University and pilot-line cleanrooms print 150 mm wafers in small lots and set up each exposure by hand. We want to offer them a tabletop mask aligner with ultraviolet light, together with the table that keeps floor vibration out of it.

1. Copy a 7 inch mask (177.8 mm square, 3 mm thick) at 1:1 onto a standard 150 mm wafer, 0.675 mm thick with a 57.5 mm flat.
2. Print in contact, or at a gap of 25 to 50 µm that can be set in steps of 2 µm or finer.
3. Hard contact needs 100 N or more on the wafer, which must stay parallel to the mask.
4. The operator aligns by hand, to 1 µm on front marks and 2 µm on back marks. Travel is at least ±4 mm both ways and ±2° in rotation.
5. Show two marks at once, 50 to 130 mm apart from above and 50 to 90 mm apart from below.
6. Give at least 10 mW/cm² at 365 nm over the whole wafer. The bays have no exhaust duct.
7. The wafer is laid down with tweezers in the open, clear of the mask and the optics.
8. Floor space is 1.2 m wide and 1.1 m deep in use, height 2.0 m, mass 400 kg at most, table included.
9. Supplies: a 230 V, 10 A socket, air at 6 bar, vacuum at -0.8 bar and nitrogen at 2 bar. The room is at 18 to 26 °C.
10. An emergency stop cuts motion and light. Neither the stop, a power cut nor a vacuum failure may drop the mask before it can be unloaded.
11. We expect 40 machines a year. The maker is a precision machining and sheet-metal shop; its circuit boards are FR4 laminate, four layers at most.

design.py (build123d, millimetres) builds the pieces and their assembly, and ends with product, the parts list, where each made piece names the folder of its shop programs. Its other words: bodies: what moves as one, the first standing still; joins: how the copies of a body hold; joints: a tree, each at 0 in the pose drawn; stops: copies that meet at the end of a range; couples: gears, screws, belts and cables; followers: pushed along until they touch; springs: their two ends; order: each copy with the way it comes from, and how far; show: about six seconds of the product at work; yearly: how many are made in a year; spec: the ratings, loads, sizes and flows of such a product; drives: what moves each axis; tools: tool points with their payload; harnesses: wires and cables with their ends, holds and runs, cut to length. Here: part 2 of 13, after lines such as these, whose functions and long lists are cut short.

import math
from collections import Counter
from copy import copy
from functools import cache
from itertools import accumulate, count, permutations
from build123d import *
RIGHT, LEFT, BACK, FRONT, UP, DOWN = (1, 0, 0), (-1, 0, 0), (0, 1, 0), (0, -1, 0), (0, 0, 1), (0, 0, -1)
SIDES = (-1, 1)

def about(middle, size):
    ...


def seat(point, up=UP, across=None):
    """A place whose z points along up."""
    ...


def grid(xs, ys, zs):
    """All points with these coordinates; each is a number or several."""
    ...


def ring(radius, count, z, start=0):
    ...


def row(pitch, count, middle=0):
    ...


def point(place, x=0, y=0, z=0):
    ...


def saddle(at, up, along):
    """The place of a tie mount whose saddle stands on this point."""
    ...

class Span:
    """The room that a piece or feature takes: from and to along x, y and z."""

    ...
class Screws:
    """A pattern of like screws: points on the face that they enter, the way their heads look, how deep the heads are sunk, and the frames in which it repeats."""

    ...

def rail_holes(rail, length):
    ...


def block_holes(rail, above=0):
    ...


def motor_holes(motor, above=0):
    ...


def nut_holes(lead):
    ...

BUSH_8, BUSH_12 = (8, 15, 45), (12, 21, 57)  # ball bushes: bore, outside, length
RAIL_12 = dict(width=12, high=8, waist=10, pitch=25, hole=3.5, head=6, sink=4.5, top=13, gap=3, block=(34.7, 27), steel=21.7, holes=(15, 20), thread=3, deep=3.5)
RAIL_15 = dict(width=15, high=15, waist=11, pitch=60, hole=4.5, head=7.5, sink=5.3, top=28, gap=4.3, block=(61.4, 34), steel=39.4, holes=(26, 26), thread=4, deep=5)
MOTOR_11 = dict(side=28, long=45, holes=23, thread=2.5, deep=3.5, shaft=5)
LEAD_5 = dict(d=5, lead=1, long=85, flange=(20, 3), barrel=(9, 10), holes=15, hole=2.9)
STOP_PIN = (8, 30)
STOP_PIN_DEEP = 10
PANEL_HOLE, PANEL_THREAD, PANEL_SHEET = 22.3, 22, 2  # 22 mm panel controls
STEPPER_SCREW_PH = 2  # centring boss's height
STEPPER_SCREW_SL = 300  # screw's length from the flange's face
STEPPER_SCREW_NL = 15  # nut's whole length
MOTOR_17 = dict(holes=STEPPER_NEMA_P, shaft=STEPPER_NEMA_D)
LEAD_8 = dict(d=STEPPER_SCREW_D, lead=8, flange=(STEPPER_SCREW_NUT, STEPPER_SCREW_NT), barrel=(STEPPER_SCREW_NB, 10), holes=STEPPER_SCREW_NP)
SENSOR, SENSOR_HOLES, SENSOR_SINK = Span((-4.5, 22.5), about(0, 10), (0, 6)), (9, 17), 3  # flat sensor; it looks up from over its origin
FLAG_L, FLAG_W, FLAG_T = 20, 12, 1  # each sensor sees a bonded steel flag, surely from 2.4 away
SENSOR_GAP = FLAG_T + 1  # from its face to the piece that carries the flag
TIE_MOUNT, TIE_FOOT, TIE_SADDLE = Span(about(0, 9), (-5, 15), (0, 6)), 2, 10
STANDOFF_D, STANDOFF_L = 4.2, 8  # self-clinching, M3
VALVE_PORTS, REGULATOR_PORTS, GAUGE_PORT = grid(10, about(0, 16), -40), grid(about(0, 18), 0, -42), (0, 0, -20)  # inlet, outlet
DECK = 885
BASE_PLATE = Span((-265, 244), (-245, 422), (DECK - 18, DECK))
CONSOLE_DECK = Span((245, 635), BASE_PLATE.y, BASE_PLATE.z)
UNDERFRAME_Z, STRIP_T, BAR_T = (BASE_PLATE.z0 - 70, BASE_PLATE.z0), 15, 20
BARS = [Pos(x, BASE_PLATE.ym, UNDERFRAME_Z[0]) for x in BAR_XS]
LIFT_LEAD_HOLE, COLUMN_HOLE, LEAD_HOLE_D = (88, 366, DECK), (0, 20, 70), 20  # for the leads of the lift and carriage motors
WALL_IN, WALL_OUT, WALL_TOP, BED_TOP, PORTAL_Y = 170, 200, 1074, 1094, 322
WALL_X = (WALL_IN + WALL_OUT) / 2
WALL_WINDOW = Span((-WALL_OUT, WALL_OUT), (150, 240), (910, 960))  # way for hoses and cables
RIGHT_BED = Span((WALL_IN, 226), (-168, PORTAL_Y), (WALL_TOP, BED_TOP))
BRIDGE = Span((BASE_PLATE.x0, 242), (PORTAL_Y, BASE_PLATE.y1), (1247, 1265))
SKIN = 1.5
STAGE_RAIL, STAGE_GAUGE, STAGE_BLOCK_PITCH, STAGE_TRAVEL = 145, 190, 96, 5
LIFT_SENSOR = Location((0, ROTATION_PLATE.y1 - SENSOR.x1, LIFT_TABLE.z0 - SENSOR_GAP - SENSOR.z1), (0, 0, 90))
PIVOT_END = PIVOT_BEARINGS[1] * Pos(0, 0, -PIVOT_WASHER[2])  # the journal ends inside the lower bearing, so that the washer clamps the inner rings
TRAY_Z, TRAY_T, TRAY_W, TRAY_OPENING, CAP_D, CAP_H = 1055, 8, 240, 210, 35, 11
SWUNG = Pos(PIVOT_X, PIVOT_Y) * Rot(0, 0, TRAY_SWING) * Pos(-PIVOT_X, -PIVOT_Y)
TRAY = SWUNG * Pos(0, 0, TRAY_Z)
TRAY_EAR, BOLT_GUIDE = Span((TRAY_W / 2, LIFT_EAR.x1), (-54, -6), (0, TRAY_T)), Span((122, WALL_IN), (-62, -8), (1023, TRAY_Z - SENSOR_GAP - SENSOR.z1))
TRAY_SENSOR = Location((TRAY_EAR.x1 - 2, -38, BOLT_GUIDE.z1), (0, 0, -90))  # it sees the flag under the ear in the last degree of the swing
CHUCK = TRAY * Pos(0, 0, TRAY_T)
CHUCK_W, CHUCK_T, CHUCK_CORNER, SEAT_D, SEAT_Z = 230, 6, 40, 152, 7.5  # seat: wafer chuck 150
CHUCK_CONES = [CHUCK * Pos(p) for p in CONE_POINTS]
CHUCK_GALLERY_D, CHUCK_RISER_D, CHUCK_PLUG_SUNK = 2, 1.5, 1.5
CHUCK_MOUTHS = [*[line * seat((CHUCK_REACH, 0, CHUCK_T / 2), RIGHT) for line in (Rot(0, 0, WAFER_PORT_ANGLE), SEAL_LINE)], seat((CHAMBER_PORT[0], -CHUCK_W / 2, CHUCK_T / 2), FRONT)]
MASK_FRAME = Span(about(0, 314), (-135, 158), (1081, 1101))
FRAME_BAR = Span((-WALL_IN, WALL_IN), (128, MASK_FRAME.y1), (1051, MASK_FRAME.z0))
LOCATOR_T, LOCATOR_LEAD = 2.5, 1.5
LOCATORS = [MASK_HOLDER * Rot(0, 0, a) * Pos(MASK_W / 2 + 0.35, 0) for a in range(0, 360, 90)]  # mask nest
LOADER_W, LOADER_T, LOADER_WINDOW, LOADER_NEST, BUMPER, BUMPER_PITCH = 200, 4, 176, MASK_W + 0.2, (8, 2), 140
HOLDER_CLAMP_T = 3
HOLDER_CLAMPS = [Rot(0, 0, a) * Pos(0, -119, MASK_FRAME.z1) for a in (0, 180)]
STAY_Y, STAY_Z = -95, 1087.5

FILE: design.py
FRAME_SCREWS = Screws("Mask frame screw", "ISO4762 M6x25", grid(row(84, 4), FRAME_BAR.ym, MASK_FRAME.z1), UP, 7)
LEFT_STAY_SCREWS = Screws("Stay screw", "ISO4762 M4x45", [(-WALL_OUT, STAY_Y, STAY_Z)], LEFT, 8)
RIGHT_STAY_SCREWS = Screws("Stay screw", "ISO4762 M4x45", [(RIGHT_BED.x1, STAY_Y, STAY_Z)], RIGHT, 34)
LOCATING_SCREWS = Screws("Holder locating screw", "ISO4762 M4x20", grid(about(0, 76), MASK_FRAME.y0, MASK_FRAME.zm), FRONT, 2.5)
FRAME_GRUBS = Screws("Set screw", "ISO4026 M3x4", grid(about(0, 124), MASK_FRAME.y0, MASK_FRAME.z0 + 4), FRONT)  # these four blank off threads for accessories
TRAY_GRUBS = Screws("Set screw", "ISO4026 M3x4", grid(-TRAY_W / 2, about(0, 22), TRAY_T / 2), LEFT, frames=[TRAY])
MASK_CLAMP_SCREWS = Screws("Mask clamp screw", "ISO10642 M4x12", grid(about(0, 104), -3, HOLDER_CLAMP_T), frames=HOLDER_CLAMPS)
LOCATOR_SCREWS = Screws("Locator screw", "ISO10642 M3x8", grid(7, about(0, 9), -LOCATOR_T), DOWN, frames=LOCATORS)
CONE_SCREWS = Screws("Cone screw", "ISO10642 M3x10", [(0, 0, CHUCK_T)], frames=CHUCK_CONES)
CHUCK_PLUGS = Screws("Gallery plug", "ISO4026 M3x4", [(0, 0, 0)], UP, CHUCK_PLUG_SUNK, [CHUCK * mouth for mouth in CHUCK_MOUTHS])  # set in sealant
PIVOT_END_SCREW = Screws("Pivot end screw", "ISO7380 M6x16", [(0, 0, 0)], DOWN, frames=[PIVOT_END])  # set with thread lock

# ---------------------------------------------------------------- Sizes: microscopes
LONG_RAIL, CARRIAGE_TRAVEL = 480, 200
LONG_RAILS = [Location((side * WALL_X, 75, BED_TOP), (0, 0, 90)) for side in SIDES]
LONG_BLOCKS = [rail * Pos(x, 0) for rail in LONG_RAILS for x in (93, 189)]
CARRIAGE = Span((-252, 210), (95, 290), (BED_TOP + RAIL_15["top"], BED_TOP + RAIL_15["top"] + 12))
DRIVE_X, DRIVE_Z = -232, 1058
CARRIAGE_NUT_HOLDER = Span((DRIVE_X - 15, -WALL_OUT - SENSOR.z1 - SENSOR_GAP), (CARRIAGE.y1 - 20, CARRIAGE.y1), (DRIVE_Z - 15, CARRIAGE.z0))
CARRIAGE_BRACKET = Span((DRIVE_X - 24, -WALL_OUT), (CARRIAGE.y1, CARRIAGE.y1 + 10), about(DRIVE_Z, 48))
SCREW_STEADY = Span((DRIVE_X - 16, -WALL_OUT), (CARRIAGE_NUT_HOLDER.y0 - CARRIAGE_TRAVEL - 12, CARRIAGE_NUT_HOLDER.y0 - CARRIAGE_TRAVEL), about(DRIVE_Z, 40))
CARRIAGE_MOTOR = seat((DRIVE_X, CARRIAGE_BRACKET.y1, DRIVE_Z), FRONT)
NUT_START = (STEPPER_SCREW_SL + STEPPER_SCREW_PH - STEPPER_SCREW_NL) / 2
CARRIAGE_NUT = seat((DRIVE_X, CARRIAGE_NUT_HOLDER.y0 + 7, DRIVE_Z), BACK)
CARRIAGE_SENSOR = seat((-WALL_OUT, SCREW_STEADY.y1 + 3, BED_TOP - 6), LEFT, FRONT)
PARK_SENSOR = seat((-WALL_OUT, CARRIAGE_NUT_HOLDER.y1 - 3, BED_TOP - 6), LEFT, BACK)  # the LEDs are enabled only with the carriage parked
CHAIN_INSIDE, CHAIN_OUTSIDE, CHAIN_R, CHAIN_PITCH, CHAIN_LINKS, CHAIN_HOLES = (15, 30), (19, 41), 38, 26, 10, 20
CHAIN_L, CHAIN_OFFSET = CHAIN_LINKS * CHAIN_PITCH, 104  # between its end hinges: along the chain, and along y when parked
CHAIN_BEND = (CHAIN_L - math.pi * CHAIN_R + CHAIN_OFFSET) / 2
CHAIN_H, CHAIN_WALL = 2 * CHAIN_R + CHAIN_OUTSIDE[0], (CHAIN_OUTSIDE[0] - CHAIN_INSIDE[0]) / 2
CHAIN_END = 310  # the mouth of its moving end
CHAIN = Location((DRIVE_X, CHAIN_END + CHAIN_PITCH - CHAIN_OFFSET, DECK), (0, 0, 90))
CHAIN_ARM = Span((CARRIAGE_NUT_HOLDER.x0 - PANEL_SHEET, DRIVE_X + 18), (244, CHAIN_END + CHAIN_PITCH), (DECK + CHAIN_H, 1104))
RISER_Y, EAR_ZS, CHAIN_CABLE = 258, (1024, 1094), CHAIN_L + 71  # where the carriage's cables come up; their length between the chain's two ties

RISER_H, TABLE_TRAVEL, BOTTOM_Y = 55, 10, 235
RISERS = [Location((x, BOTTOM_Y, DECK + RISER_H), (0, 0, 90)) for x in about(0, 170)]
TABLE_BLOCKS = [rail * Pos(x, 0) for rail in RISERS for x in about(0, 70)]
BOTTOM_TABLE = Span((-166, 135), (175, 290), (DECK + RISER_H + RAIL_12["top"], DECK + RISER_H + RAIL_12["top"] + 12))
TABLE_DRIVE_Z = 925
TABLE_NUT_HOLDER = Span(about(0, 28), about(BOTTOM_Y, 12), (DECK + SENSOR.z1 + SENSOR_GAP, BOTTOM_TABLE.z0))
TABLE_BRACKET = Span(about(0, 34), (296, 306), (DECK, TABLE_DRIVE_Z + 17))
TABLE_MOTOR = seat((0, TABLE_BRACKET.y1, TABLE_DRIVE_Z), FRONT)
TABLE_NUT = seat((0, TABLE_NUT_HOLDER.y1, TABLE_DRIVE_Z), FRONT)
TABLE_STOPS = [Pos(0, y, DECK - STOP_PIN_DEEP) for y in about(BOTTOM_Y, TABLE_NUT_HOLDER.size[1] + 2 * TABLE_TRAVEL + STOP_PIN[0])]
TABLE_SENSOR = Pos(10, TABLE_NUT_HOLDER.y1 + TABLE_TRAVEL - 3, DECK)

# Top and bottom unit are built alike: a beam on two posts carries one rail and two saddles. Their lists give the top first, and left before right.
BEAM_T, BEAM_LIFT, FOCUS_DOWN, FOCUS_UP, FOCUS_XS = 12, 17, 3, (10, 3), (-194, -150)
UNITS = [Pos(0, 190, CARRIAGE.z1 + BEAM_LIFT), Pos(0, BOTTOM_Y, BOTTOM_TABLE.z1 + BEAM_LIFT)]
POST_Y, POST_PITCH, SCREW_Y, SCREW_Z, BEAM_RAIL, BEAM_BACK = -22, 230, 32, 15, 195, 56
SADDLE_X, SADDLE_IN, SADDLE_OUT, SADDLE_W, SADDLE_TOP, SADDLE_FOOT, SADDLE_LUG = 35, 20, (75, 50), 32, 26, 4, (20, 44)
BRACKET_X, BRACKET_T, FOCUS_PILLAR, FOCUS_PILLAR_PITCH, FOCUS_PLATE_T = 108, 8, 70, 48, 6
FOCUS_POSTS = [unit * Pos(x, POST_Y, -BEAM_LIFT) for unit in UNITS for x in about(0, POST_PITCH)]
FOCUS_POST_LS = [FOCUS_DOWN + BUSH_12[2] + up for up in FOCUS_UP]
FOCUS_BUSHES = [post * Pos(0, 0, FOCUS_DOWN) for post in FOCUS_POSTS]
FOCUS_AXES = [unit * Pos(x, POST_Y) for unit, x in zip(UNITS, FOCUS_XS)]
FOCUS_PILLARS = [axis * Pos(0, y, -BEAM_LIFT) for axis in FOCUS_AXES for y in about(0, FOCUS_PILLAR_PITCH)]
FOCUS_MOTORS = [axis * seat((0, 0, FOCUS_PILLAR + FOCUS_PLATE_T - BEAM_LIFT), DOWN) for axis in FOCUS_AXES]
FOCUS_NUTS = [axis * seat((0, 0, 0), DOWN) for axis in FOCUS_AXES]
SADDLES = [unit * Pos(side * SADDLE_X, 0) for unit in UNITS for side in SIDES]
SADDLE_STOPS = [unit * Pos(x, POST_Y, -STOP_PIN_DEEP) for unit, out in zip(UNITS, SADDLE_OUT) for x in row(out + SADDLE_IN, 3)]
SADDLE_MOTORS = [unit * seat((side * BRACKET_X, SCREW_Y, SCREW_Z), (-side, 0, 0), (0, -side, 0)) for unit in UNITS for side in SIDES]
SADDLE_NUT_SEATS = [seat((side * SADDLE_W / 2, SCREW_Y, SCREW_Z), (-side, 0, 0)) for side in SIDES]
SADDLE_NUTS = [saddle * place for saddle, place in zip(SADDLES, 2 * SADDLE_NUT_SEATS)]
SMALL_MOTORS = [*SADDLE_MOTORS, *FOCUS_MOTORS, TABLE_MOTOR]
MOTOR_CASES = [motor * Rot(0, 0, turn) for motor, turn in zip(SMALL_MOTORS, (-90, 90, -90, 90, 180, -90, -90))]  # each socket faces its cable
SMALL_NUTS = [*SADDLE_NUTS, *FOCUS_NUTS, TABLE_NUT]
CABLE_WINDOW = Span(about(0, 160), (235, 262), CARRIAGE.z)
FOCUS_SENSORS = [Location((0, edge - SENSOR.x1, unit.position.Z - BEAM_T - FOCUS_DOWN - SENSOR_GAP - SENSOR.z1), (0, 0, 90)) for unit, edge in zip(UNITS, (CABLE_WINDOW.y0, BOTTOM_TABLE.y1))]
SADDLE_SENSORS = [unit * Location((side * (out + SADDLE_W / 2 - 3), BEAM_BACK - SENSOR.x1, SADDLE_FOOT - SENSOR_GAP - SENSOR.z1), (0, 0, 90))
                  for unit, out in zip(UNITS, SADDLE_OUT) for side in SIDES]
HOME_SENSORS = [*SADDLE_SENSORS, *FOCUS_SENSORS, TABLE_SENSOR, CARRIAGE_SENSOR, LIFT_SENSOR, PARK_SENSOR]  # each sees its flag 1.4 or more before the stop
SADDLE_FLAGS = [saddle * seat((side * (SADDLE_W - FLAG_L) / 2, BEAM_BACK - SENSOR.x1, SADDLE_FOOT), DOWN) for saddle, side in zip(SADDLES, 2 * SIDES)]
BEAM_FLAGS = [seat(point(sensor, z=SENSOR.z1 + SENSOR_GAP + FOCUS_DOWN), DOWN) for sensor in FOCUS_SENSORS]
FLAGS = {**{f"Saddle-{k}": place for k, place in enumerate(SADDLE_FLAGS, 1)}, "Top beam-1": BEAM_FLAGS[0], "Bottom beam-1": BEAM_FLAGS[1],
         "Table nut holder-1": seat((TABLE_NUT_HOLDER.x1 - FLAG_L / 2, BOTTOM_Y, TABLE_NUT_HOLDER.z0), DOWN),
         "Carriage nut holder-1": seat((CARRIAGE_NUT_HOLDER.x1, CARRIAGE_NUT_HOLDER.ym, point(PARK_SENSOR)[2]), RIGHT),
         "Lift table-1": seat(point(LIFT_SENSOR, z=SENSOR.z1 + SENSOR_GAP), DOWN), "Tray-1": SWUNG * seat((TRAY_EAR.x1 - FLAG_W / 2, point(TRAY_SENSOR)[1], TRAY_Z), DOWN, BACK)}
BODY_H, BODY_BACK, BODY_NOSE, BODY_BORE, OBJECTIVE_YS = 26, 30, 16, 14, (-65, -BOTTOM_Y)
BODY_RELIEF = Span(about(0, SADDLE_W), (OBJECTIVE_YS[1] + 13, -40), (SADDLE_TOP + BODY_H - 3, SADDLE_TOP + BODY_H))  # the levelling plate tilts over it
OBJECTIVE_THREAD, TUBE_THREAD, C_MOUNT = 20.32, 20, 25.4  # RMS objective thread, M20 x 1, C-mount
OBJECTIVE_PITCH, TUBE_PITCH, NOSE_REACH = 0.706, 1, 4.5
SPIGOT_D, SPIGOT_L, SPIGOT_GROOVE, SWIVEL_Z = 18, 10, (17, 4), (18, 24)  # the video tube turns in its body and the camera on the tube's swivel, each until its screw is tightened
BODY_AXIS, ADAPTER_L, ADAPTER_BORE, OBJECTIVE_L, VIDEO_TUBE_L = SADDLE_TOP + BODY_H / 2, 28, 12, 37, 30
ADAPTERS = [saddle * seat((0, OBJECTIVE_YS[0], SADDLE_TOP), DOWN) for saddle in SADDLES[:2]]
TOP_OBJECTIVES = [adapter * Pos(0, 0, ADAPTER_L) for adapter in ADAPTERS]
FOCUS_RING, FOCUS_SHIM = (TUBE_THREAD, 25, 3), (20.2, 24, 0.2)  # each top objective is focused on its own thread and locked; the bottom pair is shimmed to one focus
FOCUS_SHIMS = [saddle * Pos(0, OBJECTIVE_YS[1], SADDLE_TOP + BODY_H) for saddle in SADDLES[2:]]
BOTTOM_OBJECTIVES = [shim * Pos(0, 0, FOCUS_SHIM[2]) for shim in FOCUS_SHIMS]
ROD_MIRRORS = [saddle * Pos(0, OBJECTIVE_YS[k // 2], BODY_AXIS) * Rot(0, 180 * (k < 2), 0) for k, saddle in enumerate(SADDLES)]
VIDEO_TUBES = [saddle * seat((0, BODY_BACK, BODY_AXIS), BACK) for saddle in SADDLES]
CAMERAS = [tube * Location((0, 0, VIDEO_TUBE_L), (0, 0, turn)) for tube, turn in zip(VIDEO_TUBES, 2 * (180, 0))]  # the USB socket looks outward
CAMERA_USB, CAMERA_OUTPUT, ILLUMINATOR_LEAD = seat((14.5, 0, 20), RIGHT, UP), Pos(0, 0, 30), Pos(0, -20, 15)

HOOD_PILLAR = 110
HOOD = Span(about(0, 426), (85, CARRIAGE.y1), (CARRIAGE.z1 + 1, CARRIAGE.z1 + HOOD_PILLAR + SKIN))
HOOD_HEM, HOOD_BEVEL, ARCH_TOP, ARCH_W, ARCH_CROWN = 1160, 13, 1176, 276, 234
HOOD_PILLARS = [Pos(p) for p in grid(about(0, 300), (135, 275), CARRIAGE.z1)]
TOWER = Span(about(FOCUS_XS[0], 41), (118, 232), (CARRIAGE.z1, 1321))
TOWER_BEVEL, TOWER_FOOT, TOWER_SILL = 38, 16, 1200
TOWER_SEAM = TOWER.z1 - 20  # the back is welded on and polished flush
PURGE_VALVE = Span((-250, -220), (130, 175), (CARRIAGE.z1, 1175))
PURGE_FITTINGS = [seat((-239, y, 1164), out) for y, out in zip(PURGE_VALVE.y, (FRONT, BACK))]  # nozzle and inlet
PURGE_LEAD = seat((-228, PURGE_VALVE.y0, 1146), FRONT)

LONG_RAIL_SCREWS = Screws("Long rail screw", "ISO4762 M4x20", rail_holes(RAIL_15, LONG_RAIL), UP, RAIL_15["sink"], LONG_RAILS)
LONG_BLOCK_SCREWS = Screws("Long block screw", "ISO4762 M4x12", block_holes(RAIL_15, CARRIAGE.size[2]), UP, 4.5, LONG_BLOCKS)
CARRIAGE_BRACKET_SCREWS = Screws("Drive bracket screw", "ISO4762 M4x20", grid(-WALL_IN, (SCREW_STEADY.ym, CARRIAGE_BRACKET.ym), about(DRIVE_Z, 16)), RIGHT, 18)
CARRIAGE_MOTOR_SCREWS = Screws("Carriage motor screw", "ISO4762 M3x10", motor_holes(MOTOR_17, CARRIAGE_BRACKET.size[1]), UP, 4, [CARRIAGE_MOTOR])
CARRIAGE_NUT_SCREWS = Screws("Drive nut screw", "ISO4762 M3x10", nut_holes(LEAD_8), DOWN, frames=[CARRIAGE_NUT])
CARRIAGE_HOLDER_SCREWS = Screws("Holder screw", "ISO4762 M4x20", grid(about(DRIVE_X, 18), CARRIAGE_NUT_HOLDER.ym, CARRIAGE.z1), UP, 4.5)
RISER_SCREWS = Screws("Post screw", "ISO4762 M6x25", grid(about(0, 100), 0, BASE_PLATE.z0 - DECK - RISER_H), DOWN, 7, RISERS)
TABLE_RAIL_SCREWS = Screws("Rail screw", "ISO4762 M3x10", rail_holes(RAIL_12, STAGE_RAIL), UP, RAIL_12["sink"], RISERS)
TABLE_BLOCK_SCREWS = Screws("Rail block screw", "ISO4762 M3x10", block_holes(RAIL_12, BOTTOM_TABLE.size[2]), UP, 5, TABLE_BLOCKS)
TABLE_BRACKET_SCREWS = Screws("Drive bracket screw", "ISO4762 M4x20", grid(about(0, 20), TABLE_BRACKET.ym, BASE_PLATE.z0), DOWN, 7)
TABLE_MOTOR_SCREWS = Screws("Optics motor screw", "ISO4762 M2.5x8", motor_holes(MOTOR_11, TABLE_BRACKET.size[1]), UP, 5, [TABLE_MOTOR])
TABLE_HOLDER_SCREWS = Screws("Holder screw", "ISO4762 M4x20", grid(about(0, 18), BOTTOM_Y, BOTTOM_TABLE.z1), UP, 4.5)
BEAM_RAIL_SCREWS = Screws("Rail screw", "ISO4762 M3x10", rail_holes(RAIL_12, BEAM_RAIL), UP, RAIL_12["sink"], UNITS)
SADDLE_SCREWS = Screws("Rail block screw", "ISO4762 M3x10", block_holes(RAIL_12, SADDLE_TOP - RAIL_12["top"]), UP, 6, SADDLES)
SADDLE_BRACKET_SCREWS = Screws("Saddle bracket screw", "ISO4762 M3x10", grid(about(0, 34), -SCREW_Z - BEAM_T, BRACKET_T / 2), FRONT, 7, SADDLE_MOTORS)
SADDLE_MOTOR_SCREWS = Screws("Optics motor screw", "ISO4762 M2.5x8", motor_holes(MOTOR_11, BRACKET_T), UP, 3, SADDLE_MOTORS)
FOCUS_MOTOR_SCREWS = Screws("Optics motor screw", "ISO4762 M2.5x8", motor_holes(MOTOR_11, FOCUS_PLATE_T), UP, 1, FOCUS_MOTORS)
FOCUS_PLATE_SCREWS = Screws("Plate screw", "ISO4762 M4x12", grid(0, about(0, FOCUS_PILLAR_PITCH), 0), DOWN, frames=FOCUS_MOTORS)
SMALL_NUT_SCREWS = Screws("Lead nut screw", "ISO4762 M2.5x8", nut_holes(LEAD_5), DOWN, frames=SMALL_NUTS)
BODY_SCREWS = Screws("Microscope screw", "ISO4762 M3x30", grid(about(0, 23), (-24, 17), SADDLE_TOP + BODY_H), UP, 3.5, SADDLES)
TUBE_GRUBS = Screws("Set screw", "ISO4026 M3x4", [(0, BODY_BACK - SPIGOT_L / 2, BODY_AXIS + SPIGOT_GROOVE[0] / 2 + 4)], frames=SADDLES)
HOOD_SCREWS = Screws("Cover screw", "ISO7380 M4x8", [(0, 0, HOOD.z1 - CARRIAGE.z1)], frames=HOOD_PILLARS)
TOWER_SCREWS = Screws("Panel screw", "ISO7380 M3x6", grid(about(TOWER.xm, 14), about(TOWER.ym, TOWER.size[1] + 20), TOWER.z0 + SKIN))
PURGE_SCREWS = Screws("Purge valve screw", "ISO4762 M4x45", grid(PURGE_VALVE.xm + 7, about(PURGE_VALVE.ym, 28), PURGE_VALVE.z1), UP, 4.5)
CHAIN_SCREWS = Screws("Chain screw", "ISO7380 M4x10", grid(-CHAIN_PITCH / 2, about(0, CHAIN_HOLES), CHAIN_WALL), frames=[CHAIN])
CHAIN_END_POINTS = grid(about(DRIVE_X, CHAIN_HOLES), CHAIN_END + CHAIN_PITCH / 2, CHAIN_ARM.z0)
CHAIN_END_SCREWS = Screws("Chain end screw", "ISO10642 M3x8", [(0, 0, -CHAIN_WALL)], DOWN, frames=[Pos(p) for p in CHAIN_END_POINTS])
CHAIN_NUTS = [Pos(p) * Pos(0, 0, PANEL_SHEET) for p in CHAIN_END_POINTS]
CHAIN_ARM_SCREWS = Screws("Chain screw", "ISO7380 M4x10", grid(CHAIN_ARM.x0, CARRIAGE_NUT_HOLDER.ym, (1078, 1094)), LEFT)
SENSOR_SCREWS = Screws("Sensor screw", "ISO4762 M2.5x8", grid(SENSOR_HOLES, 0, SENSOR.z1), UP, SENSOR_SINK, [*HOME_SENSORS, TRAY_SENSOR])

# ---------------------------------------------------------------- Sizes: lamp house
LAMP = Span(about(0, 296), (-120, 490), (1261, 1798))
COVER_T, LAMP_CREASE, LAMP_SEAM, SKIRT_TOP, SKIRT_NOTCH = 2, 1650, 1373, 1387, (155, 1302)
SKIRT_WELD = -80  # the right side is welded on and ground flush
LAMP_RIDGE = LAMP.y0 + LAMP.z1 - LAMP_CREASE  # the brow leans 45 degrees
BROW = Location((0, LAMP.y0, LAMP_CREASE), (45, 0, 0))
BROW_INSIDE = COVER_T * math.sqrt(2)
LAMP_FLOOR = Span(about(0, LAMP.size[0] - 4 * COVER_T), (LAMP.y0 + 2 * COVER_T, LAMP.y1 - COVER_T), (BRIDGE.z1, BRIDGE.z1 + 15))
LAMP_FRAME = Span(about(0, 15), (LAMP.y0 + COVER_T, LAMP_FLOOR.y1), (LAMP_FLOOR.z1, LAMP.z1 - COVER_T))
FRAME_XS = about(0, LAMP_FLOOR.size[0] - LAMP_FRAME.size[0])
LAMP_FRAMES = [Pos(x, 0) * LAMP_FRAME.place for x in FRAME_XS]
LAMP_INSIDE = LAMP_FLOOR.size[0] - 2 * LAMP_FRAME.size[0]
LAMP_BACK = Span(about(0, LAMP_FLOOR.size[0] - 0.4), (LAMP_FLOOR.y1, LAMP.y1), (LAMP_FLOOR.z0, LAMP_FRAME.z1 - 0.2))
LAMP_CABLE_HOLE = 40
VENT_ANGLE, VENT_YS, VENT_Z = 41, row(72, 3, 258), 1708
SLIT_ENDS = ((116, 1653, 165), (170, 1643, 235), (224, 1633, 305))  # upper end y and z, length
TOUCH_PANEL = seat((0, LAMP.y0, 1561), FRONT)
TOUCH_W, TOUCH_H, TOUCH_RIM, TOUCH_SCREEN = 198, 139, 6, (154, 86)
LIGHT_Z = 1660
FOLD_MIRROR = Location((0, 0, LIGHT_Z), (-135, 0, 0))
MIRROR_T, MIRROR_PLATE_T, MIRROR_SIZE, MIRROR_PLATE_W = 10, 12, (130, 180), 210
MIRROR_CLIP, MIRROR_LIP, MIRROR_PLAY = (50, 10, 3), 3, 1.5  # long, wide, high over the glass: two hooks catch the mirror, should its bond let go
MIRROR_CLIPS = [FOLD_MIRROR * Rot(0, 0, a) * Pos(0, MIRROR_SIZE[1] / 2 + MIRROR_PLAY) for a in (0, 180)]
BENCH = Span(about(0, LAMP_INSIDE), (200, 455), (LIGHT_Z - 72, LIGHT_Z - 60))
LED_SEAT = seat((0, 380, LIGHT_Z), FRONT)
OPTIC_HALF = LIGHT_Z - BENCH.z1
SINK_T, SINK_BASE, FIN_GAP, FIN_PITCH, FIN_GAPS = 60, 14, 2.5, 3.5, 34
LED_PITCH, LED_ROWS, LED_BOARD_T, THERMAL_PAD_T, REFLECTOR_GAP, REFLECTOR_L = 10, 7, 1, 0.2, 2, 29
LED_BOARD, REFLECTOR_Z = LED_SEAT * Pos(0, 0, THERMAL_PAD_T), THERMAL_PAD_T + LED_BOARD_T
REFLECTOR_THROAT, REFLECTOR_MOUTH, REFLECTOR_W, REFLECTOR_FACE = 3.2, 9.4, 96, REFLECTOR_Z + REFLECTOR_GAP + REFLECTOR_L  # paraboloids: 20 mW/cm2 on the wafer
COLLAR_L, COLLAR_TOP, COLLAR_FLANGE = 32, 39, 5  # it closes the way from the reflectors to the first lens array
BOARD_W, BOARD_CORNER, LED_PLUG_AT, THERMISTOR_PLUG_AT = 110, 3, (20, 47), (-20, 48)
ARRAY_FRAMES = [seat((0, y, LIGHT_Z), FRONT) for y in (305, 275)]
ARRAY_W, ARRAY_T, ARRAY_FRAME_T, CLIP_T = 72, 3, 10, 1
CLIP_SEATS = [Pos(0, 42), Location((-24, -42, 0), (0, 0, 180)), Location((24, -42, 0), (0, 0, 180))]
ARRAY_CLIPS = [frame * place for frame in ARRAY_FRAMES for place in CLIP_SEATS]
FOURIER_CELL = seat((0, 235, LIGHT_Z), FRONT)
FOURIER_D, FRONT_LENS_D, LENS_EDGE, LENS_LAND, LENS_RING_T, CELL_T = 90, 200, 6, 5, 4, 15
FRONT_LENS = Pos(0, 0, LAMP_FLOOR.z1)
APERTURE = Span(about(0, 246), about(0, 210), (LAMP_FLOOR.z0 - 10, LAMP_FLOOR.z0))
APERTURE_D = 166  # the beam passes in front of the parked microscope hood
# A black housing shuts the beam in from the collar to the front lens; the cooling air and the vents lie outside it.
LIGHT_BOX = Span(about(0, 200), (-100, 332), (LAMP_FLOOR.z1 + LENS_RING_T, 1740))
LIGHT_FOOT, LIGHT_NECK, LIGHT_KNEES, LIGHT_SHAFT, LIGHT_LAP, MIRROR_LINE = 14, -80, (1310, 1430), 100, 8, LIGHT_Z + 13
LIGHT_SIDES = [Pos(x, 0) for x in about(0, LIGHT_BOX.size[0] - SKIN)]
FAN_W, FAN_T, FAN_HOLES, FAN_DUCT, FAN_HUB, FAN_GUARD_T = 120, 25, 105, 115.6, 42, 3
FANS = [seat((0, LAMP_BACK.y0, z), FRONT) for z in (1400, LIGHT_Z + 2)]
FAN_LEAD = seat((FAN_W / 2, -35, 6), RIGHT)
TOUCH_PORTS = {kind: seat((x, TOUCH_RIM - TOUCH_H / 2, -19), FRONT) for kind, x in (("RJ45", 45), ("JST XH 2", 70))}
LED_DRIVER, LED_DRIVER_CASE = Pos(0, 230, LAMP_FLOOR.z1), Span(about(0, 110), about(0, 76), (0, 34))
DRIVER_CONTROL, DRIVER_INPUT, DRIVER_OUTPUT = (seat((x, LED_DRIVER_CASE.y1, 14), BACK) for x in row(32, 3))
DOSE_SENSOR, DOSE_REACH = Pos(0, 124, LAMP_FLOOR.z1), 31  # its cell looks up in the light outside the aperture
DOSE_LEAD = seat((0, 8, 13), BACK)
LED_DRIVER_SCREWS = Screws("Mounting screw", "ISO7380 M4x8", grid(about(0, 122), about(0, 50), 2), frames=[LED_DRIVER])
DOSE_SCREWS = Screws("Dose sensor screw", "ISO4762 M3x10", grid(about(0, 22), 0, 4), frames=[DOSE_SENSOR])
LAMP_SCREWS = Screws("Lamp house screw", "ISO4762 M8x20", grid(about(0, 200), about(BRIDGE.ym, 64), BRIDGE.z0), DOWN, 10)
LAMP_FRAME_SCREWS = Screws("Lamp frame screw", "ISO4762 M6x20", grid(0, row(270, 3, 190), LAMP_FLOOR.z0), DOWN, 7, [Pos(x, 0) for x in FRAME_XS])
TIE_POINTS = [(y, BENCH.zm) for y in row(105, 3, BENCH.ym)] + [point(FOLD_MIRROR, 0, y, -MIRROR_T - MIRROR_PLATE_T / 2)[1:] for y in about(0, 120)]
LEFT_TIE_SCREWS = Screws("Lamp tie screw", "ISO4762 M5x20", [(LAMP_FLOOR.x0, y, z) for y, z in TIE_POINTS], LEFT, 5.5)
RIGHT_TIE_SCREWS = Screws("Lamp tie screw", "ISO4762 M5x20", [(LAMP_FLOOR.x1, y, z) for y, z in TIE_POINTS], RIGHT, 5.5)
HEAT_SINK_SCREWS = Screws("Bench screw", "ISO4762 M4x20", grid(about(0, 60), -OPTIC_HALF - BENCH.size[2], -6), FRONT, frames=[LED_SEAT])
OPTIC_SCREWS = Screws("Bench screw", "ISO4762 M4x20", grid(about(0, 84), -OPTIC_HALF - BENCH.size[2], -5), FRONT, frames=[*ARRAY_FRAMES, FOURIER_CELL])
REFLECTOR_SCREWS = Screws("Reflector screw", "ISO4762 M4x45", grid(about(0, 84), about(0, 56), REFLECTOR_FACE + COLLAR_L), UP, COLLAR_L - COLLAR_FLANGE, [LED_SEAT])
MIRROR_CLIP_SCREWS = Screws("Mirror clip screw", "ISO4762 M3x16", grid(about(0, 34), MIRROR_CLIP[1] / 2, MIRROR_CLIP[2]), UP, 4, MIRROR_CLIPS)
LIGHT_FOOT_SCREWS = Screws("Light housing screw", "ISO7380 M4x12", grid(about(0, 144), about(0, 2 * LIGHT_SHAFT + 16), LIGHT_BOX.z0 + SKIN))
LIGHT_TAIL_SCREWS = Screws("Light housing screw", "ISO7380 M4x12", grid(about(0, 144), LIGHT_BOX.y1 + 8, BENCH.z1 + SKIN))
CLIP_SCREWS = Screws("Array clip screw", "ISO7380 M3x6", [(0, 0, CLIP_T)], frames=ARRAY_CLIPS)

FOURIER_SCREWS = Screws("Lens ring screw", "ISO4762 M3x10", ring(FOURIER_D / 2 + 7, 3, LENS_RING_T, 90), frames=[FOURIER_CELL])
FRONT_RING_SCREWS = Screws("Lens ring screw", "ISO4762 M3x10", ring(FRONT_LENS_D / 2 + 7, 4, LENS_RING_T, 45), frames=[FRONT_LENS])
APERTURE_SCREWS = Screws("Plate screw", "ISO4762 M4x12", grid(about(0, 220), about(0, 184), APERTURE.z0), DOWN, 5)
SKIRT_SCREWS = Screws("Cover screw", "ISO7380 M4x8", grid(FRAME_XS, LAMP.y0 + COVER_T, 1317), FRONT)
LAMP_FRONT_SCREWS = Screws("Cover screw", "ISO7380 M4x8", grid(FRAME_XS, LAMP.y0, (1394, 1630)), FRONT)
BROW_SCREWS = Screws("Cover screw", "ISO7380 M4x8", grid(FRAME_XS, (20, 190), 0), frames=[BROW])
LEFT_HOOD_SCREWS = Screws("Lamp hood screw", "ISO7380 M3x10", grid(LAMP.x0, (-100, 470), LAMP_SEAM + 7), LEFT)
RIGHT_HOOD_SCREWS = Screws("Lamp hood screw", "ISO7380 M3x10", grid(LAMP.x1, (-100, 470), LAMP_SEAM + 7), RIGHT)
ROOF_SCREWS = Screws("Cover screw", "ISO7380 M4x8", grid(FRAME_XS, (120, 440), LAMP.z1))
LAMP_BACK_SCREWS = Screws("Cover screw", "ISO7380 M4x8", grid(FRAME_XS, LAMP.y1, row(230, 3, 1540)), BACK)
FAN_SCREWS = Screws("Fan screw", "ISO4762 M3x30", grid(about(0, FAN_HOLES), about(0, FAN_HOLES), FAN_T + FAN_GUARD_T), frames=FANS)  # through guard and fan

# ---------------------------------------------------------------- Sizes: console and monitor
CONSOLE = Span((258, 632), (-150, BASE_PLATE.y1), (DECK, 1081))
CHEEK_T, FACE_L, DESK_SLOPE, PANEL_SLOPE, DESK_LIP = 8, 158, 12.5, 72, 11
CHEEK_XS = about(CONSOLE.xm, CONSOLE.size[0] - CHEEK_T)
CONSOLE_CHEEK = Span(about(0, CHEEK_T), CONSOLE.y, CONSOLE.z)
CONSOLE_CHEEKS = [Pos(x, 0) * CONSOLE_CHEEK.place for x in CHEEK_XS]
CONSOLE_INSIDE = CONSOLE.size[0] - 2 * CHEEK_T
DESK = Location((CONSOLE.xm, CONSOLE.y0, DECK + DESK_LIP), (DESK_SLOPE, 0, 0))
UPSTAND = Location(point(DESK, y=FACE_L), (PANEL_SLOPE, 0, 0))
TRIM_W, TRIM_T, TRIM_SLOT, FACE_SUNK = 14, 10, 5, 2
TRIMS = [face * place for face in (DESK, UPSTAND) for place in (Pos(), Location((0, FACE_L, 0), (0, 0, 180)))]
DESK_FACE, UPSTAND_FACE = DESK * Pos(0, 0, -FACE_SUNK), UPSTAND * Pos(0, 0, -FACE_SUNK)
JOYSTICK_AT, KEYPAD_AT, ROCKER_AT, DESK_BUTTONS_AT = (-122, 52), (-17, 84), (-17, 25), ((122, 76), (98, 36), (130, 36))
MAIN_SWITCH_AT, KEY_SWITCH_AT, TWIN_BUTTON_AT, READOUT_AT, FORCE_KNOB_AT = (142, 48), (142, 108), (96, 77), (-129, 100), (-129, 46)
JOYSTICK, KEYPAD, ROCKER = (DESK_FACE * Pos(*p) for p in (JOYSTICK_AT, KEYPAD_AT, ROCKER_AT))
DESK_BUTTONS = [DESK_FACE * Pos(*p) for p in DESK_BUTTONS_AT]
MAIN_SWITCH, KEY_SWITCH, TWIN_BUTTON, READOUT, FORCE_KNOB = (UPSTAND_FACE * Pos(*p) for p in (MAIN_SWITCH_AT, KEY_SWITCH_AT, TWIN_BUTTON_AT, READOUT_AT, FORCE_KNOB_AT))
KEYPAD_CUT, ROCKER_CUT, READOUT_CUT, INLET_CUT = (70, 86), (30, 11), (46, 50), (28, 48)
PANEL_NOTCH = Span(about(0, 3.2), (0, 12.95), (-PANEL_SHEET, 0))  # keys a turned control in its 22.3 hole, IEC 60947-5-1
SWITCH_PEG, SWITCH_PEGS = 4.2, grid(about(0, 36), about(0, 36), 0)  # the main switch's plate also has four pegs through the panel
JOYSTICK_HOLE, JOYSTICK_BALL, JOYSTICK_TILT = 37, 26, 10
CONSOLE_TOP = Span(CONSOLE.x, (63, CONSOLE.y1), (CONSOLE.z1 - 10, CONSOLE.z1))
CONSOLE_BACK = Span(CONSOLE.x, (CONSOLE.y1, CONSOLE.y1 + PANEL_SHEET), CONSOLE.z)
CONSOLE_WELL = Span((278, 608), (-132, 345), BASE_PLATE.z)
CONSOLE_FLOOR = Span(CONSOLE_DECK.x, about(BASE_PLATE.ym, 550), (UNDERFRAME_Z[0] - 3, UNDERFRAME_Z[0]))
CONSOLE_PAN = Span(about(CONSOLE_DECK.xm, CONSOLE_DECK.size[0] - 2 * BAR_T - 2), about(CONSOLE_FLOOR.ym, 570), (CONSOLE_FLOOR.z0, CONSOLE_DECK.z0 - 1))  # the floor's folded ends shut the mains bay
PAN_HOLE_D, PAN_HOLES = 10, grid((300, 600), CONSOLE_PAN.y1, 816)  # for the table's air hose and its earth wire; too small for a finger
SUPPLY, SUPPLY_HOLES = Pos(475, -60, UNDERFRAME_Z[0]), grid(about(0, 150), about(0, 50), 0)
TERMINAL_COVER, TERMINAL_COVER_T = Span((90.5, 107.5), about(0, 90), (16, 25)), 1
COMPUTER, COMPUTER_HOLES = Pos(505, 265, UNDERFRAME_Z[0]), grid(about(0, 100), about(0, 100), 0)
MAINS_INLET = seat((590, CONSOLE_BACK.y1, 1020), BACK)
SERVICE_PORTS = [seat((x, CONSOLE_BACK.y1, 925), BACK) for x in row(36, 3, 440)]  # air, vacuum, nitrogen
AIR_FILTER = seat((340, CONSOLE_BACK.y1, 1010), BACK, LEFT)
RESERVOIR = seat((440, CONSOLE_BACK.y0, 1035), FRONT)  # it keeps the mask held when the house vacuum fails
RESERVOIR_D, RESERVOIR_L, RESERVOIR_AXIS, RESERVOIR_FEET = 60, 160, 36, grid(about(0, 100), 0, 0)
RESERVOIR_PORTS = [seat((x, -RESERVOIR_D / 2 - 14, RESERVOIR_AXIS), FRONT) for x in about(0, 110)]  # inlet with its non-return valve, outlet
MONITOR = Location((462, 145, CONSOLE.z1), (0, 0, -17))
MONITOR_W, MONITOR_H, MONITOR_Z, MONITOR_SCREEN = 367, 300, 249, (338, 270)
MONITOR_OUTLET, OUTLET_CUT = seat((590, CONSOLE_BACK.y1, 950), BACK), (32, 25)
VIDEO_COUPLER, COUPLER_CUT, COUPLER_L = seat((535, CONSOLE_BACK.y1, 935), BACK), (20, 15), 26
MONITOR_PORTS = {kind: seat((side * 82, 37, MONITOR_Z - 10), DOWN) for kind, side in zip(("HDMI", "C13"), SIDES)}  # in a bay at each side of the neck
NECK_EYE = Span(about(0, 14), (70, 80), about(70, 12))  # for the cords
NECK_PANELS = ((-49, -30), (-27, 27), (30, 49))  # the neck's front is sunk between two cheeks and two ribs
MAINS_TABS, INLET_L, OUTLET_L = {"L": (-8, -4), "N": (8, -4), "PE": (0, 6)}, 40, 22
ROCKER_TABS, ROCKER_L = {"1": (-6, 0), "2": (6, 0)}, 18
CONTACTS_L, CONTACT_TERMINALS = 40, {"1": (-7, 8), "2": (-7, -8), "3": (7, 8), "4": (7, -8)}  # 1 and 2 open, 3 and 4 close; on the main switch and the stop both pairs are alike
TWIN_TERMINALS = {**CONTACT_TERMINALS, "X1": (0, 8), "X2": (0, -8)}  # with its lamp
JOYSTICK_SOCKET, KEYPAD_LEAD, READOUT_LEAD, READOUT_PORT = (seat(p, DOWN) for p in ((0, 0, -36), (0, 30, -14), (12, 15, -30), (0, -8, -30)))
FORCE_FITTINGS = [FORCE_KNOB * seat(port, DOWN, FRONT) for port in REGULATOR_PORTS]
READOUT_FITTING = READOUT * READOUT_PORT * Rot(0, 0, -90)
FILTER_FITTINGS, FILTER_PORT, FILTER_FITTING_H = [AIR_FILTER * seat((-side * 20, 0, 20), (-side, 0, 0)) for side in SIDES], 9.7, 19  # G1/8
BULKHEAD_Z = (-20, 12)
SUPPLY_TERMINALS = dict(zip(("L", "N", "PE", "-1", "-2", "-3", "+1", "+2", "+3"), grid(99, row(9.5, 9), 16)))
COMPUTER_PORTS = [(kind, seat((-90, y, 24), LEFT)) for kind, y in zip(("pluggable 5.08 2", "USB-A", "USB-A", "USB-A", "RJ45", "HDMI"), row(20, 6))]
CHEEK_SCREWS = Screws("Console cheek screw", "ISO4762 M4x20", grid(0, (-50, 385), BASE_PLATE.z0), DOWN, 7, [Pos(x, 0) for x in CHEEK_XS])
PEG_D, PEG_L, PEG_HEAD, FRAME_PEG = 12, 11, 2, seat((CONSOLE.x1, 250, 1048), RIGHT)  # the loading frame hangs here between mask changes
LOADING_FRAME = FRAME_PEG * Pos(0, (PEG_D - LOADER_WINDOW) / 2, PEG_L - LOADER_T - 1)
PEG_SCREW = Screws("Peg screw", "ISO7380 M4x20", [(0, 0, PEG_L + PEG_HEAD)], frames=[FRAME_PEG])
TOP_SCREWS = Screws("Console top screw", "ISO4762 M3x12", grid(0, row(155, 3, CONSOLE_TOP.ym), CONSOLE.z1), UP, 4, [Pos(x, 0) for x in CHEEK_XS])
BACK_SCREWS = Screws("Cover screw", "ISO7380 M4x8", grid(0, CONSOLE_BACK.y1, (910, 1050)), BACK, frames=[Pos(x, 0) for x in CHEEK_XS])
LEFT_TRIM_SCREWS = Screws("Trim screw", "ISO10642 M3x16", [(-CONSOLE.size[0] / 2, 5.5, -5.5)], LEFT, frames=TRIMS)
RIGHT_TRIM_SCREWS = Screws("Trim screw", "ISO10642 M3x16", [(CONSOLE.size[0] / 2, 5.5, -5.5)], RIGHT, frames=TRIMS)
FLOOR_SCREWS = Screws("Plate screw", "ISO4762 M4x12", grid(0, row(220, 3), -CONSOLE_FLOOR.size[2]), DOWN, frames=BARS[3:])
SUPPLY_SCREWS = Screws("Switchgear screw", "ISO7380 M4x6", SUPPLY_HOLES, DOWN, frames=[SUPPLY * Pos(0, 0, -CONSOLE_FLOOR.size[2])])
COMPUTER_SCREWS = Screws("Mounting screw", "ISO7380 M4x8", COMPUTER_HOLES, DOWN, frames=[COMPUTER * Pos(0, 0, -CONSOLE_FLOOR.size[2])])
JOYSTICK_SCREWS = Screws("Joystick screw", "ISO7380 M3x6", ring(23, 4, -PANEL_SHEET, 45), DOWN, frames=[JOYSTICK])
AIR_FILTER_SCREWS = Screws("Mounting screw", "ISO7380 M4x8", grid(about(0, 26), 0, -PANEL_SHEET), DOWN, frames=[AIR_FILTER])
RESERVOIR_SCREWS = Screws("Mounting screw", "ISO7380 M4x8", RESERVOIR_FEET, DOWN, frames=[RESERVOIR * Pos(0, 0, -PANEL_SHEET)])

# ---------------------------------------------------------------- Sizes: switchgear on the console's floor
FLOOR_Z = CONSOLE_FLOOR.z1
DIN_RAIL, DIN_L, DIN_W, DIN_H, DIN_CROWN = Pos(492, 100, FLOOR_Z), 200, 35, 7.5, 27  # top-hat rail EN 60715
DIN_LIP, DIN_PLAY = 1.5, 0.1
DUCT_W, DUCT_H, DUCT_L, DUCT_WALL, DUCT_SLOT, DUCT_SLOTS = 25, 60, 200, 1.5, 7, row(12.5, 15)
DUCT_YS, CROSS_DUCT_X = about(DIN_RAIL.position.Y, 164), DIN_RAIL.position.X - (DUCT_L + DUCT_W) / 2
DUCTS = [Pos(DIN_RAIL.position.X, y, FLOOR_Z) for y in DUCT_YS]
CROSS_DUCT, CROSS_DUCT_L = Location((CROSS_DUCT_X, DIN_RAIL.position.Y, FLOOR_Z), (0, 0, 90)), DUCT_YS[1] - DUCT_YS[0] + DUCT_W
# A unit's terminals lie in its front and back: rows from the top down, each by its height and its marks from left to right
END_STOP = dict(wide=6, long=44, high=32, nose=30, shoulder=24, front={}, back={})
PROTECTOR = dict(wide=36, long=80, high=76, nose=45, shoulder=56, front={40: ("+", "-")}, back={44: ("1+", "2+", "3+", "4+"), 34: ("1-", "2-", "3-", "4-")})
CONTACTOR = dict(wide=45, long=58, high=73, nose=35, shoulder=51, front={42: ("1", "3", "5", "21", "A1")}, back={42: ("2", "4", "6", "22", "A2")})
SAFETY_RELAY = dict(wide=22.5, long=90, high=95, nose=62, shoulder=62, front={52: ("14", "S33"), 38: ("A1", "S34")}, back={52: ("S11", "S12"), 42: ("S21", "S22"), 28: ("0V", "A2")})
TERMINAL = dict(wide=5.2, long=64, high=46, nose=34, shoulder=40, front={32: ("1",), 20: ("2",)}, back={32: ("3",), 20: ("4",)})
EARTH_TERMINAL = dict(TERMINAL, high=58, shoulder=52, front={44: ("1",), 32: ("2",), 20: ("3",)}, back={44: ("4",), 32: ("5",), 20: ("6",)})
BREAKER = dict(wide=17.8, long=85, high=68, nose=45, shoulder=44, front={26: ("2",)}, back={26: ("1",)})
RAIL_UNITS = {"End stop-1": END_STOP, "Circuit protector-1": PROTECTOR, "Circuit protector-2": PROTECTOR, "Contactor-1": CONTACTOR, "Safety relay-1": SAFETY_RELAY, "End stop-2": END_STOP,
              "Earth terminal-1": EARTH_TERMINAL, "Earth terminal-2": EARTH_TERMINAL, "Neutral terminal-1": TERMINAL, "Live terminal-1": TERMINAL, "Breaker-1": BREAKER, "End stop-3": END_STOP}
RAIL_EDGES = list(accumulate(unit["wide"] for unit in RAIL_UNITS.values()))
RAIL_PLACES = {name: DIN_RAIL * Pos(edge - (unit["wide"] + RAIL_EDGES[-1]) / 2, 0) for (name, unit), edge in zip(RAIL_UNITS.items(), RAIL_EDGES)}
DIN_SCREWS = Screws("Switchgear screw", "ISO7380 M4x6", grid(about(0, 150), 0, 1), frames=[DIN_RAIL])
DUCT_SCREWS = Screws("Switchgear screw", "ISO7380 M4x6", grid(about(0, 125), 0, DUCT_WALL), frames=[*DUCTS, CROSS_DUCT])

# ---------------------------------------------------------------- Sizes: valve manifold
# From the front: seal, hard contact, wafer, cups, contact chamber, mask, brakes. Without current the mask stays held and the brakes stay on; the wafer's vent is the second valve's outlet.
MANIFOLD, MANIFOLD_BLOCK = Pos(336, 191, FLOOR_Z), Span((-37, 17), about(0, 138), (0, 28))
STATION_YS, STATION_PORTS, STATION_BORE, UPPER_WAY, LINK_WAY, LOWER_WAY = row(18, 7), row(6, 3), 2.5, 19, 13, 8  # ports: outlet, supply, vent; heights of the galleries
PILOT_FOOT, PILOT_COIL = Span(about(0, 32), about(0, 15), (0, 11)), Span(about(0, 18), about(0, 15), (11, 42))
PILOT_SEATS = [Location((0, y, MANIFOLD_BLOCK.z1), (0, 0, 180 * (k == 1))) for k, y in enumerate(STATION_YS)]
OUTLET_SEATS = [seat((MANIFOLD_BLOCK.x0, y, UPPER_WAY), LEFT, UP) for y in (STATION_YS[0], *STATION_YS[2:])]
INLET_SEATS = [seat((0, MANIFOLD_BLOCK.y0, UPPER_WAY), FRONT) * Rot(0, 0, 20), seat((0, MANIFOLD_BLOCK.y1, UPPER_WAY), BACK), seat((0, MANIFOLD_BLOCK.y1, LOWER_WAY), BACK)]  # nitrogen, air, vacuum
GALLERY_DEPTHS = [abs(point(place)[1] - STATION_YS[k]) + 3 for place, k in zip(INLET_SEATS, (1, 6, 2))]
GAUGE_SEATS, VACUUM_SENSOR_H = [Pos(-24, STATION_YS[k], MANIFOLD_BLOCK.z1) for k in (2, 4, 5)], 26
LINK_SEAT, LINK_DEPTH = seat((STATION_PORTS[2], MANIFOLD_BLOCK.y0, LINK_WAY), FRONT), STATION_YS[2] - MANIFOLD_BLOCK.y0 + 2
PILOT_VALVES, MANIFOLD_OUTLETS, MANIFOLD_INLETS, VACUUM_SENSORS = ([MANIFOLD * place for place in seats] for seats in (PILOT_SEATS, OUTLET_SEATS, INLET_SEATS, GAUGE_SEATS))
MANIFOLD_SCREWS = Screws("Plate screw", "ISO4762 M4x12", grid(-26, about(0, 126), MANIFOLD_BLOCK.z1), UP, 20, [MANIFOLD])
PILOT_SCREWS = Screws("Pilot valve screw", "ISO4762 M2.5x16", [(12.5 * side, 4.5 * side, PILOT_FOOT.z1) for side in SIDES], frames=PILOT_VALVES)
LINK_PLUG = Screws("Gallery plug", "ISO4026 M3x4", [(0, 0, 0)], frames=[MANIFOLD * LINK_SEAT])  # set in sealant

# ---------------------------------------------------------------- Sizes: motion board in the portal and console board
BOARD_T = 1.6
BOARD_PLATE = Span((-WALL_IN, WALL_IN), (328, 354), (1066, 1214))
MOTION_OUTLINE = Span(about(0, 310), about(0, 90), (0, BOARD_T))
MOTION_BOARD = seat((0, BOARD_PLATE.y1 - PANEL_SHEET + STANDOFF_L, 1160), BACK, LEFT)
# The plugs along its lower edge, from the machine's left
AXIS_PLUGS = dict(zip(("carriage", "bottom left x", "bottom focus", "bottom right x", "top left x", "top focus", "top right x", "bottom y", "lift"),
                      row(23, 4, -100) + row(23, 4)[:3] + row(23, 4, 100)[:2]))
PURGE_PLUG, USB_PLUG, HUB_PLUG, POWER_PLUG = 33, 109, 123, 137
PLUG_Y, MICRO_FIT_PEG = MOTION_OUTLINE.y0 + 9.2, 4.32  # the plugs' pins; Micro-Fit 3.0 header
LARGE_AXES = ("carriage", "lift")
MOTION_PINS = {**{f"J{n}": (f"M{n}_A1", f"M{n}_A2", f"M{n}_B1", f"M{n}_B2", "+24V", "GND", f"HOME{n}") for n in range(1, len(AXIS_PLUGS) + 1)},
               "J10": ("+24V_M", "GND", "+24V_IN", "GND"), "J11": ("+24V", "GND"), "J12": ("+24V", "PURGE"),
               "J13": ("+24V", "FAN1", "+24V", "FAN2", "+24V", "GND", "+24V", "GND", "DOSE", "LED_DIM", "GND", "LED_RUN", "NTC", "GND")}
HUB, HUB_CASE = Pos(92, 404, DECK), Span(about(0, 112), about(0, 28), (0, 24))
HUB_PORTS = [(kind, seat((x, 0, HUB_CASE.z1), UP, BACK)) for kind, x in zip((*5 * ["USB-A"], "JST XH 2", "USB-B"), row(15, 7))]
CONSOLE_OUTLINE = Span(about(0, 76), about(0, 110), (0, BOARD_T))
CONSOLE_BOARD = Pos(322, 35, CONSOLE_FLOOR.z0 + STANDOFF_L)
CONSOLE_PLUGS = {"power": (28, 37), "usb": (26, -8), "desk": (0, -48), "panel": (-26, -22), "valves": (6, 46), "sensors": (-16, 44), "tray": (-27, 30)}
VALVE_NETS = ("SEAL", "HARD_CONTACT", "WAFER", "CUPS", "CHAMBER", "MASK_RELEASE", "BRAKES")
CONSOLE_PINS = {"J1": ("+24V_IN", "GND"), "J2": ("+5V", "GND", "STICK_X", "STICK_Y", "STICK_Z", "BUTTON1", "GND", "BUTTON2", "GND", "BUTTON3", "GND", "FAST", "GND"),
                "J3": ("+24V", "GND", "FORCE_P", "+24V", "READY"), "J4": [net for valve in VALVE_NETS for net in ("+24V", valve)],
                "J5": [net for signal in ("WAFER_P", "CHAMBER_P", "MASK_P") for net in ("+24V", "GND", signal)], "J7": ("+24V", "GND", "TRAY")}
BOARD_PLATE_SCREWS = Screws("Mounting screw", "ISO7380 M4x8", grid(WALL_IN - PANEL_SHEET, 0, about(BOARD_PLATE.zm, 110)), LEFT, frames=[Location((0, 338, 0), (0, 0, a)) for a in (0, 180)])
MOTION_SCREWS = Screws("Board screw", "ISO7380 M3x6", grid(row(100, 4), about(0, 80), BOARD_T), frames=[MOTION_BOARD])
CONSOLE_BOARD_SCREWS = Screws("Board screw", "ISO7380 M3x6", grid(about(0, 66), about(0, 100), BOARD_T), frames=[CONSOLE_BOARD])
MOTION_STANDOFFS, CONSOLE_STANDOFFS = ([place * Pos(0, 0, -BOARD_T - STANDOFF_L) for place in pattern.places()] for pattern in (MOTION_SCREWS, CONSOLE_BOARD_SCREWS))
HUB_CASE_SCREWS = Screws("Mounting screw", "ISO7380 M4x8", grid(about(0, 124), 0, 2), frames=[HUB])

# ---------------------------------------------------------------- Sizes: what holds the cables and hoses; a bundle runs along its place's x
CABLE_BRIDGE = Span((WALL_OUT, CONSOLE.x0 - 2), WALL_WINDOW.y, (DECK + 3, WALL_WINDOW.z0))
COLUMN_MOUNT_SEATS = [saddle(((WALL_IN - WALL_OUT) / 2, COLUMN_HOLE[1], z), LEFT, UP) for z in (115, 295)]
BEAM_MOUNT_SEATS = {side: saddle((x, BEAM_BACK, TIE_SADDLE - BEAM_T / 2), BACK, LEFT) for side, x in (("left", -112), ("middle", 25), ("right", 112))}
